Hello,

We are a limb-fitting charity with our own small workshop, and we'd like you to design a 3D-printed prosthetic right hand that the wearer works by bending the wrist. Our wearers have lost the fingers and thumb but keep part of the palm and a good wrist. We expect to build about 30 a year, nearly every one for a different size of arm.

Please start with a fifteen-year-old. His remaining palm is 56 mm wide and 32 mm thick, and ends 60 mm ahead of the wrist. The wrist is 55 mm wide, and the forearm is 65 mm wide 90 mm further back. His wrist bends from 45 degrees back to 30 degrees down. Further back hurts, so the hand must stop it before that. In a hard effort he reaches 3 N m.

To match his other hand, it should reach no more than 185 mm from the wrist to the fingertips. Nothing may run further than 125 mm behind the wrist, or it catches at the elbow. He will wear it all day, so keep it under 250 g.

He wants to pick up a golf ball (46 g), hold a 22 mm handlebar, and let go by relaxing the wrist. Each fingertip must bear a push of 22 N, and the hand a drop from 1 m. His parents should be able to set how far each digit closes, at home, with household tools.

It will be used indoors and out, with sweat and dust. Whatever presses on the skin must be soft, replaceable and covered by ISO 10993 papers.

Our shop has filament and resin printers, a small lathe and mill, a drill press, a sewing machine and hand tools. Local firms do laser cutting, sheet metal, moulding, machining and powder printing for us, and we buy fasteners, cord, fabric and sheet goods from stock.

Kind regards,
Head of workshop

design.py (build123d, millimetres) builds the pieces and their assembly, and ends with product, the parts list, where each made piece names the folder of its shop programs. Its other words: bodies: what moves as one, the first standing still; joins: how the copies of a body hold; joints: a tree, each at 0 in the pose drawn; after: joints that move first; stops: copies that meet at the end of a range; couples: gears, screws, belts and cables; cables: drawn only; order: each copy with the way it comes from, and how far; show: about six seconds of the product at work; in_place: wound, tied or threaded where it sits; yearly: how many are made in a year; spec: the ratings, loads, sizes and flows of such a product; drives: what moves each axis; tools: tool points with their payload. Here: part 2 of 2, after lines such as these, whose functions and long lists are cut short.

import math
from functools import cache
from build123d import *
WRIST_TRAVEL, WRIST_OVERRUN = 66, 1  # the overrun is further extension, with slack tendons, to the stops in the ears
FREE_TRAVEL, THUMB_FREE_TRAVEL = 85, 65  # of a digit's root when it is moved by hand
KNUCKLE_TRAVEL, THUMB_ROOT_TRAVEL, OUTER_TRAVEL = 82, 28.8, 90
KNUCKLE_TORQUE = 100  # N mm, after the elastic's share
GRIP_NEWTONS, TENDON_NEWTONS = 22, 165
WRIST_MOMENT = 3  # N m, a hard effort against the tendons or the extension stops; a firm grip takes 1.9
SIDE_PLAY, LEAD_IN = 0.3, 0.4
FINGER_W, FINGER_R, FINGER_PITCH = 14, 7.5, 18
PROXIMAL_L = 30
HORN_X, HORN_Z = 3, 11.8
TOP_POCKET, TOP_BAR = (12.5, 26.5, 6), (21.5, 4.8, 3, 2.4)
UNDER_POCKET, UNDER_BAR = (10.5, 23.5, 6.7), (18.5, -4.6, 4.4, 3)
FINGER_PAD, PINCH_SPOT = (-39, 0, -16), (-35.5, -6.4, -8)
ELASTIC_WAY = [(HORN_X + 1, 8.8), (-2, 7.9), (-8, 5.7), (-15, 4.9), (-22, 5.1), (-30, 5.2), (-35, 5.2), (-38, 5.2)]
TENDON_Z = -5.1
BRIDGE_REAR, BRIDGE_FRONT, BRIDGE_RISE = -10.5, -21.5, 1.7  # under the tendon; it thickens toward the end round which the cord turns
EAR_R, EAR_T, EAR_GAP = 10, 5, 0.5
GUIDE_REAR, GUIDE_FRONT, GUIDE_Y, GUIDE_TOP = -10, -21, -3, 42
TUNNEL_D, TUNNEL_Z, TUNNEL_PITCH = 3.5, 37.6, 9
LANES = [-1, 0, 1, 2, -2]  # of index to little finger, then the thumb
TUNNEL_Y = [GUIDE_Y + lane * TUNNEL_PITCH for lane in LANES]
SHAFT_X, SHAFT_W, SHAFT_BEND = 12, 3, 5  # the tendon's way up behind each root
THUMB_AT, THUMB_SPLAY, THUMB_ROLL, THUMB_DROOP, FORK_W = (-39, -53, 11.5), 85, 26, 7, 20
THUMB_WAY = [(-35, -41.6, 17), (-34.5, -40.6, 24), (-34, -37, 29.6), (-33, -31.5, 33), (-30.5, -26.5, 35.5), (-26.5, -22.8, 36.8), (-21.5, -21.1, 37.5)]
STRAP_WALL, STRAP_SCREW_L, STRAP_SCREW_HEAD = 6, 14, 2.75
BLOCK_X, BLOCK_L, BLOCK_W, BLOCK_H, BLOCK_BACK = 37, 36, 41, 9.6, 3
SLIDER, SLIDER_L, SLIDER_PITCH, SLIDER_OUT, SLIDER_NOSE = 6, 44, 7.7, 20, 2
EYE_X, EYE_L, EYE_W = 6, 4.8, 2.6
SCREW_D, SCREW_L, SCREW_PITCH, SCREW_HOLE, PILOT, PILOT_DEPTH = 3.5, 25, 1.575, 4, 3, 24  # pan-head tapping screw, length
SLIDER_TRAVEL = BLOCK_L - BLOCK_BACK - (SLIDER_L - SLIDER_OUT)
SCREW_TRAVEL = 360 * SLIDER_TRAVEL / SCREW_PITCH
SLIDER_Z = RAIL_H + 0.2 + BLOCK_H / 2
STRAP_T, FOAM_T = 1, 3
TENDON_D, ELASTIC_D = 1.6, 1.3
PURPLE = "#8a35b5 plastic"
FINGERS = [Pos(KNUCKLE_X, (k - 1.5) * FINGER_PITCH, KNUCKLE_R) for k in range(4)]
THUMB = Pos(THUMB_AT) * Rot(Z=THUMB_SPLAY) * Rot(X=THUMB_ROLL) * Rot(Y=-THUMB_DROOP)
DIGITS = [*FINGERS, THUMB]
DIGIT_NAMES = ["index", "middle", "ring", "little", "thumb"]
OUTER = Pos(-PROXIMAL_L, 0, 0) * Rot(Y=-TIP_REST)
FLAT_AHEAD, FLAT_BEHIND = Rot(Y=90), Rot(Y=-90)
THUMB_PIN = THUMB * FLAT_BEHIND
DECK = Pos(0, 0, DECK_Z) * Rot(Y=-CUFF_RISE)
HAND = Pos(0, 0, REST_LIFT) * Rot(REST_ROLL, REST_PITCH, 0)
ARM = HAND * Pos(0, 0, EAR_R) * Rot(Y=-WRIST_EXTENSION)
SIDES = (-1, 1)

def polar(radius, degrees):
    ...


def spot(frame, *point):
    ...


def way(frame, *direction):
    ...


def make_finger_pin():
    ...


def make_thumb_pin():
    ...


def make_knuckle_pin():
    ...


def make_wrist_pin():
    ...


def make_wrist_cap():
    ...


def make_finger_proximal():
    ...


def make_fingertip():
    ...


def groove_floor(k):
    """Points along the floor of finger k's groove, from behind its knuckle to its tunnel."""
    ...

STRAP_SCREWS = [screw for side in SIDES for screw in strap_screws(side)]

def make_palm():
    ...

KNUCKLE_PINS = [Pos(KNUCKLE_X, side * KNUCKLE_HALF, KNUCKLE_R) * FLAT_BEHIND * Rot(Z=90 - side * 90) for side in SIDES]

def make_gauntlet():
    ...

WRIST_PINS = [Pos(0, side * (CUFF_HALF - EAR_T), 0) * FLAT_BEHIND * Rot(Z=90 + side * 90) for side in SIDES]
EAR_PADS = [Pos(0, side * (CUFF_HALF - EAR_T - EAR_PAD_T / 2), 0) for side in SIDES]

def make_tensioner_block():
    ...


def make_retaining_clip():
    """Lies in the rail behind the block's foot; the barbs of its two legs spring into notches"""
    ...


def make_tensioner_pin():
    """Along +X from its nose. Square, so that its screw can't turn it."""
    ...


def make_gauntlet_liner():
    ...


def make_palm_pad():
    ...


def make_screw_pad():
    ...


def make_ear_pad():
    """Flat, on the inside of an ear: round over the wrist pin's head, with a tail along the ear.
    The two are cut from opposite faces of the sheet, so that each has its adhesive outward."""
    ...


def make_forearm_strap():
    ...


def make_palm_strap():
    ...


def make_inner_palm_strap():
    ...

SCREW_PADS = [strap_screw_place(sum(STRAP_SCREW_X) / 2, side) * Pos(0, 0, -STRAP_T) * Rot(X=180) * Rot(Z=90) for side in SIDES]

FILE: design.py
# ---------------------------------------------------------------- bought parts

def make_tensioner_screw():
    with BuildPart() as screw:
        with BuildSketch(Plane.XZ) as section:
            Polygon((0, -SCREW_L), (0.35, -SCREW_L), (SCREW_D / 2, 2.8 - SCREW_L), (SCREW_D / 2, 0), (3.3, 0), (3.3, 2.9), (0, 2.9), align=None)
            fillet(section.vertices().sort_by_distance((3.3, 2.9))[0], 1.5)
        revolve(axis=Axis.Z)
        with BuildSketch(Plane.XY.offset(2.9)):
            Rectangle(3.4, 0.9)
            Rectangle(0.9, 3.4)
        extrude(amount=-1.7, mode=Mode.SUBTRACT)
    return screw.part


def make_strap_screw():
    with BuildPart() as screw:
        with BuildSketch(Plane.XZ):
            with BuildLine():
                Polyline((1.9, STRAP_SCREW_HEAD), (0, STRAP_SCREW_HEAD), (0, -STRAP_SCREW_L), (1.9, -STRAP_SCREW_L), (2.5, 0.6 - STRAP_SCREW_L), (2.5, 0), (4.75, 0), (4.75, 0.4))
                RadiusArc((1.9, STRAP_SCREW_HEAD), (4.75, 0.4), 5.5)
            make_face()
        revolve(axis=Axis.Z)
        with BuildSketch(Plane.XY.offset(STRAP_SCREW_HEAD)):
            RegularPolygon(1.5, 6, major_radius=False)
        extrude(amount=-2, mode=Mode.SUBTRACT)
    return screw.part


def make_strap_nut():
    with BuildPart() as nut:
        with BuildSketch(Plane.XZ):
            Polygon((2.5, 0), (4, 0), (4.6, 0.5), (4.6, 4.2), (4, 4.7), (3.75, 4.7), (3.75, 5.6), (3.2, 6.2), (2.5, 6.2), align=None)
        revolve(axis=Axis.Z)
        with BuildSketch():
            RegularPolygon(4.01, 6, major_radius=False)
        extrude(amount=6.2, mode=Mode.INTERSECT)
    return nut.part


# ---------------------------------------------------------------- cords

def on_body(body, frame, points):
    return [(body, spot(frame, *p)) for p in points]


def cord(d, finish, points):
    ways = [(points[min(k + 1, len(points) - 1)][1] - p, p - points[max(k - 1, 0)][1]) for k, (_, p) in enumerate(points)]
    ways = [sum((v.normalized() for v in pair if v.length), Vector()).normalized() for pair in ways]
    return {"d": d, "finish": finish, "through": [[body, p, w] for (body, p), w in zip(points, ways)]}


def hitch(x, y, z, d):
    """The turns of a knot round the standing cord, which lies along X."""
    return [(x - k * d / 4, y + polar(0.8 * d, 90 * k).X, z + polar(0.8 * d, 90 * k).Y) for k in range(8)]


def bar_knot(bar, d):
    """A cord's end, hitched to itself and led round a fingertip's tie bar."""
    x, z, length, thickness = bar
    reach, rise = (length + d) / 2 + 0.3, math.copysign((thickness + d) / 2 + 0.3, z)
    return [*hitch(length / 2 + 3.9 - x, 0, z, d), (-x, d / 2, z - rise), (-x - reach, 0, z), (-x, 0, z + rise), (length / 2 + 2 - x, 0, z)]


def tendon(k):
    name, root, y = DIGIT_NAMES[k], HAND * DIGITS[k], TUNNEL_Y[k]
    back = [(x - 0.6, y, z + 0.2) for x, y, z in THUMB_WAY[1:-1]] if name == "thumb" else [p + (0, 0, ELASTIC_D + TENDON_D * 0.75) for p in groove_floor(k)[1:-1]]
    nose, eye = SLIDER / 2 + TENDON_D / 2, EYE_X - EYE_L / 2
    return cord(TENDON_D, "#e6c08e fabric", [
        *on_body(f"{name} tip", root * OUTER, [*bar_knot(UNDER_BAR, TENDON_D), (-12, 0, TENDON_Z)]),
        *on_body(f"{name} proximal", root, [(-PROXIMAL_L, 0, TENDON_Z), (BRIDGE_FRONT + 2, 0, TENDON_Z + BRIDGE_RISE - 0.4), (BRIDGE_REAR, 0, TENDON_Z)]),
        *on_body("palm", root, [(8.8, 0, TENDON_Z - 0.3), (SHAFT_X - 0.5, 0, -1.5), (SHAFT_X, 0, 8), *[(SHAFT_X + 0.8, 0, 16)] * (name != "thumb")]),
        *on_body("palm", HAND, [*back, (GUIDE_FRONT, y, TUNNEL_Z - 0.6), (GUIDE_REAR, y, TUNNEL_Z - 0.6)]),
        *on_body(f"{name} slider", TENSIONER_PINS[k], [(-1.6, 0, -2), (-0.8, 0, nose - 0.6), (eye - 1.5, 0, nose + 0.1), (eye + 0.9, 0, nose - 0.8),
                                                       (eye + 0.9, 0, 0.8 - nose), (eye - 1.5, 0, -nose - 0.1), (-0.7, 1, 0.4 - nose), (-2.6, 0, -1), (-1.2, -1.4, -0.5)])])


def elastic(k):
    name, root, y = DIGIT_NAMES[k], HAND * DIGITS[k], TUNNEL_Y[k]
    back = [(x + 0.8, y, z) for x, y, z in THUMB_WAY[1:-2]] if name == "thumb" else [p + (0, 0, ELASTIC_D * 0.75) for p in groove_floor(k)[1:-3]] + [groove_floor(k)[-3] + (0, -1.2, 2.2)]
    over, ledge = GUIDE_TOP + ELASTIC_D / 2 + 0.1, ELASTIC_WAY[0][1]
    return cord(ELASTIC_D, "black rubber", [
        *on_body(f"{name} tip", root * OUTER, [*bar_knot(TOP_BAR, ELASTIC_D), (-13, 0, ELASTIC_WAY[-1][1]), (-9, 0, ELASTIC_WAY[-1][1])]),
        *on_body(f"{name} proximal", root, [(x, 0, z) for x, z in ELASTIC_WAY[-2:0:-1]]),
        *on_body("palm", root, [(HORN_X + 1, 0, ledge), (SHAFT_X - 3, 0, ledge + 0.2) if name == "thumb" else (SHAFT_X - 3.5, 0.6, ledge + 1.6)]),
        *on_body("palm", HAND, [*back, (GUIDE_FRONT - 3, y, over - 1), (GUIDE_FRONT + 1, y, over), (GUIDE_REAR - 0.5, y, over), (GUIDE_REAR + 1.5, y, over - 2.2),
                                (GUIDE_REAR, y, TUNNEL_Z + 0.9), (GUIDE_FRONT, y, TUNNEL_Z + 0.9), *hitch(GUIDE_FRONT - 1.2, y, over - 0.8, ELASTIC_D)])])


TENSIONER = ARM * DECK
TENSIONER_PINS = [TENSIONER * Pos(BLOCK_X - SLIDER_OUT, lane * SLIDER_PITCH, SLIDER_Z) for lane in LANES]

if __name__ == "__main__":
    proximal, fingertip, finger_pin, knuckle_pin = make_finger_proximal(), make_fingertip(), make_finger_pin(), make_knuckle_pin()
    wrist_pin, wrist_cap, tensioner_pin, tensioner_screw = make_wrist_pin(), make_wrist_cap(), make_tensioner_pin(), make_tensioner_screw()
    strap_screw, strap_nut, screw_pad, ear_pad = make_strap_screw(), make_strap_nut(), make_screw_pad(), make_ear_pad()
    assembly = Compound(children=[
        ARM * make_gauntlet(),  # Gauntlet-1
        HAND * make_palm(),  # Palm-1
        *[HAND * digit * proximal for digit in DIGITS],  # Finger proximal
        *[HAND * digit * OUTER * fingertip for digit in DIGITS],  # Fingertip
        *[HAND * digit * OUTER * FLAT_AHEAD * Pos(0, FINGER_W / 2, 0) * finger_pin for digit in DIGITS],  # Finger pin
        *[HAND * place * knuckle_pin for place in KNUCKLE_PINS],  # Knuckle pin
        HAND * THUMB_PIN * Pos(0, FORK_W / 2, 0) * make_thumb_pin(),  # Thumb pin-1
        *[ARM * place * wrist_pin for place in WRIST_PINS],  # Wrist pin
        *[ARM * place * Rot(X=90) * Pos(0, 0, 2 * EAR_T + EAR_GAP + SIDE_PLAY) * wrist_cap for place in WRIST_PINS],  # Wrist cap
        TENSIONER * make_tensioner_block(),  # Tensioner block-1
        TENSIONER * make_retaining_clip(),  # Retaining clip-1
        *[place * tensioner_pin for place in TENSIONER_PINS],  # Tensioner pin
        *[place * Pos(SLIDER_OUT + BLOCK_L, 0, 0) * Rot(Y=90) * tensioner_screw for place in TENSIONER_PINS],  # Tensioner screw
        *[HAND * place * Pos(0, 0, -STRAP_T) * Rot(X=180) * strap_screw for place in STRAP_SCREWS],  # Strap screw
        *[HAND * place * Pos(0, 0, STRAP_WALL) * strap_nut for place in STRAP_SCREWS],  # Strap nut
        ARM * make_gauntlet_liner(),  # Gauntlet liner-1
        ARM * make_forearm_strap(),  # Forearm strap-1
        HAND * make_palm_pad(),  # Palm pad-1
        HAND * make_palm_strap(),  # Palm strap-1
        HAND * make_inner_palm_strap(),  # Inner palm strap-1
        *[HAND * place * screw_pad for place in SCREW_PADS],  # Screw pad
        *[ARM * place * ear_pad for place in EAR_PADS],  # Ear pad
    ])

PRINTED = ["Gauntlet", "Palm", "Finger proximal", "Fingertip", "Finger pin", "Knuckle pin", "Thumb pin", "Wrist pin", "Wrist cap", "Tensioner block", "Retaining clip", "Tensioner pin"]
EACH = [(k + 1, name, HAND * digit) for k, (name, digit) in enumerate(zip(DIGIT_NAMES, DIGITS))]
TRAVELS = [(KNUCKLE_TRAVEL, OUTER_TRAVEL)] * 4 + [(THUMB_ROOT_TRAVEL, OUTER_TRAVEL)]


def made(name, material, finish, **more):
    return {"folder": name.lower().replace(" ", "_"), "material": material, "finish": finish, **more}


def hinge(name, on, moves, frame, travel, back=0, **more):
    return {"name": name, "type": "hinge", "on": on, "moves": moves, "at": frame.position, "axis": way(frame, 0, -1, 0), "range": [-back, travel], **more}


def put(copies, frame, direction, travel):
    return {"put": copies, "from": way(frame, *direction), "travel": travel}


def copies(name, *numbers):
    return [f"{name}-{n}" for n in numbers]


product = {
    "name": "Wrist-powered prosthetic hand",
    "yearly": 30,
    "pieces": {
        **{name: made(name, "PLA", PURPLE) for name in PRINTED},
        **{name: made(name, "fabric", "#2a2a2a fabric") for name in ("Forearm strap", "Palm strap", "Inner palm strap")},
        **{name: made(name, "foam", "#ddd8c8 foam") for name in ("Gauntlet liner", "Palm pad", "Screw pad", "Ear pad")},
        "Tensioner screw": {"bought": "TAPPING 3.5x25", "finish": "zinc steel"},
        "Strap screw": {"bought": "ISO7380 M5x14", "finish": "zinc steel"},
        "Strap nut": {"bought": "ISO7040 M5", "finish": "zinc steel"},
    },
    "bodies": {
        "gauntlet": ["Gauntlet-1"],
        "palm": ["Palm-1", "Thumb pin-1", "Palm pad-1", "Palm strap-1", "Inner palm strap-1", *copies("Screw pad", 1, 2), *copies("Knuckle pin", 1, 2),
                 *copies("Strap screw", 1, 2, 3, 4), *copies("Strap nut", 1, 2, 3, 4)],
        **{f"{name} proximal": [f"Finger proximal-{n}"] for n, name, _ in EACH},
        **{f"{name} tip": [f"Fingertip-{n}", f"Finger pin-{n}"] for n, name, _ in EACH},
        **{f"{name} slider": [f"Tensioner pin-{n}"] for n, name, _ in EACH},
        **{f"{name} screw": [f"Tensioner screw-{n}"] for n, name, _ in EACH},
    },
    "joins": [
        *[[f"Finger pin-{n}", f"Fingertip-{n}", "snap"] for n, _, _ in EACH],
        *[[pin, "Palm-1", "snap"] for pin in ("Knuckle pin-1", "Knuckle pin-2", "Thumb pin-1")],
        *[[f"Wrist cap-{n}", f"Wrist pin-{n}", "snap"] for n in (1, 2)],
        ["Retaining clip-1", "Gauntlet-1", "snap"],
        ["Gauntlet liner-1", "Gauntlet-1", "glue"],  # by its adhesive back
        ["Palm pad-1", "Palm-1", "glue"],  # by its adhesive back
        ["Screw pad-1", "Palm strap-1", "glue"],  # by its adhesive back
        ["Screw pad-2", "Inner palm strap-1", "glue"],  # by its adhesive back
        *[[f"Ear pad-{n}", "Gauntlet-1", "glue"] for n in (1, 2)],  # by their adhesive backs
        ["Forearm strap-1", "Gauntlet-1", "tie"],  # no knot: it is laced through the slots and closes on its own hooks
    ],
    "joints": [
        hinge("wrist", "gauntlet", "palm", ARM, WRIST_TRAVEL, back=WRIST_OVERRUN, holds_by="hand", lifted=True),
        *[hinge(f"{name} knuckle", "palm", f"{name} proximal", root, THUMB_FREE_TRAVEL if name == "thumb" else FREE_TRAVEL) for n, name, root in EACH],
        *[hinge(f"{name} outer joint", f"{name} proximal", f"{name} tip", root * OUTER, OUTER_TRAVEL) for n, name, root in EACH],
        # The tendon pulls each pin forward until its screw's head bears on the block; turning the screw in draws the pin back.
        # The screws also back right out, to free a pin for a new tendon
        *[{"name": f"{name} take-up", "type": "slide", "on": "gauntlet", "moves": f"{name} slider", "at": TENSIONER_PINS[n - 1].position, "axis": way(TENSIONER, 1, 0, 0),
           "range": [0, SLIDER_TRAVEL]} for n, name, _ in EACH],
        *[{"name": f"{name} adjuster", "type": "screw", "on": f"{name} slider", "moves": f"{name} screw", "at": spot(TENSIONER_PINS[n - 1], SLIDER_L, 0, 0),
           "axis": way(TENSIONER, 1, 0, 0), "pitch": SCREW_PITCH, "range": [-SCREW_TRAVEL, 0], "after": {f"{name} take-up": SLIDER_TRAVEL}} for n, name, _ in EACH],
    ],
    # One tendon serves both joints of a digit: the slack goes first, then the fingertip, then the root. These are the mean ratios from open to the fist
    "couples": [
        *[{"follows": f"{name} {joint}", "drive": "wrist", "ratio": travel / WRIST_TRAVEL, "cable": True}
          for n, name, _ in EACH for joint, travel in zip(("knuckle", "outer joint"), TRAVELS[n - 1])],
    ],
    "stops": [
        {"joint": "wrist", "at": -WRIST_OVERRUN, "between": ["Gauntlet-1", "Palm-1"]},  # the lugs and steps of both ears; the rims stay 10 mm apart over the wrist
        {"joint": "wrist", "at": WRIST_TRAVEL, "between": ["Fingertip-5", "Fingertip-1"]},  # the fingertips lie on the palm strap by then, so five tendons hold the wrist
        *[{"joint": f"{name} outer joint", "at": OUTER_TRAVEL, "between": [f"Fingertip-{n}", f"Finger proximal-{n}"]} for n, name, _ in EACH],
        *[{"joint": f"{name} take-up", "at": 0, "between": [f"Tensioner screw-{n}", "Tensioner block-1"]} for n, name, _ in EACH],
        *[{"joint": f"{name} take-up", "at": SLIDER_TRAVEL, "between": [f"Tensioner pin-{n}", "Tensioner block-1"]} for n, name, _ in EACH],
    ],
    # No supply, motor or sensor: the wearer's wrist is the only drive. Five tendons of braided polyethylene, then five shock cords.
    # Each shock cord is tied at 1 N, an eighth stretched; closing stretches it 22 mm more, to 2 N. The tendons are drawn without their slack
    "cables": [*map(tendon, range(5)), *map(elastic, range(5))],
    # The elastics and then the tendons are threaded and tied after the last step.
    "order": [
        {"put": ["Gauntlet-1"]},
        put(["Gauntlet liner-1"], ARM, (0, 0, -1), 45),
        {"group": "tensioner", "steps": [
            {"put": ["Tensioner block-1"]},
            put(copies("Tensioner pin", 1, 2, 3, 4, 5), TENSIONER, (-1, 0, 0), 30),
            put(copies("Tensioner screw", 1, 2, 3, 4, 5), TENSIONER, (1, 0, 0), 30)]},
        put(["@tensioner"], TENSIONER, (1, 0, 0), 100),
        put(["Retaining clip-1"], TENSIONER, (1, 0, 0), 60),
        {"group": "hand", "steps": [
            {"put": ["Palm-1"]},
            put(["Palm pad-1"], HAND, (0, 0, -1), 40),
            *[step for n, name, root in EACH for step in (
                {"group": name, "steps": [
                    {"put": [f"Finger proximal-{n}"]},
                    put([f"Fingertip-{n}"], root, (-1, 0, 0), 20),
                    put([f"Finger pin-{n}"], root, (0, 1, 0), 20)]},
                put([f"@{name}"], root, (-1, 0, 0), 25))],
            put(["Knuckle pin-1"], HAND, (0, -1, 0), 40),
            put(["Knuckle pin-2"], HAND, (0, 1, 0), 40),
            put(["Thumb pin-1"], HAND * THUMB, (0, 1, 0), 25),
            put(["Inner palm strap-1"], HAND, (0, 0, -1), 20),
            put(["Palm strap-1"], HAND, (0, 0, -1), 20),
            *[put([f"Strap screw-{k + 1}"], HAND * place, (0, 0, -1), 15) for k, place in enumerate(STRAP_SCREWS)],
            *[put([f"Strap nut-{k + 1}"], HAND * place, (0, 0, 1), 15) for k, place in enumerate(STRAP_SCREWS)],
            *[put([f"Screw pad-{k + 1}"], HAND * place, (0, 0, 1), 15) for k, place in enumerate(SCREW_PADS)]]},
        put(["@hand"], ARM, (0, 0, 1), 35),
        *[put([f"Wrist pin-{k + 1}"], ARM, (0, -side, 0), 20) for k, side in enumerate(SIDES)],
        *[put([f"Wrist cap-{k + 1}"], ARM, (0, side, 0), 12) for k, side in enumerate(SIDES)],
        *[put([f"Ear pad-{k + 1}"], ARM, (0, -side, 0), 20) for k, side in enumerate(SIDES)],
        {"put": ["Forearm strap-1"], "in_place": "threaded"},
    ],
    "show": [
        {"move": {"wrist": WRIST_TRAVEL}, "seconds": 1.8},
        {"move": {"wrist": 0}, "seconds": 1.4},
        {"move": {"wrist": WRIST_TRAVEL}, "seconds": 1.4},
        {"move": {"wrist": 0}, "seconds": 1.4},
    ],
    "drives": [],
    "tools": [{"on": "Fingertip-1", "at": spot(HAND * FINGERS[0] * OUTER, *PINCH_SPOT), "payload_kg": 0.046}],
    "spec": {
        "grams": 184,
        "use": "wearable, portable, handheld",
        "drop_mm": 1000,
        "work": [{"drive": "wrist", "by": "hand", "out": "index knuckle", "travel": KNUCKLE_TRAVEL, "newtons": KNUCKLE_TORQUE}],
        "loads": [{"joint": "wrist", "newton_metres": WRIST_MOMENT},
                  *[{"on": f"Fingertip-{n}", "newtons": GRIP_NEWTONS, "way": way(root * OUTER, 0, 0, 1), "at": spot(root * OUTER, *FINGER_PAD)} for n, _, root in EACH],
                  *[{"on": f"Fingertip-{n}", "newtons": TENDON_NEWTONS, "way": way(root * OUTER, 1, 0, 0), "at": spot(root * OUTER, -UNDER_BAR[0], 0, UNDER_BAR[1])} for n, _, root in EACH],
                  *[{"on": f"Tensioner pin-{k + 1}", "newtons": TENDON_NEWTONS, "way": way(place, -1, 0, 0), "at": spot(place, EYE_X / 2, 0, 0)} for k, place in enumerate(TENSIONER_PINS)]],
    },
}
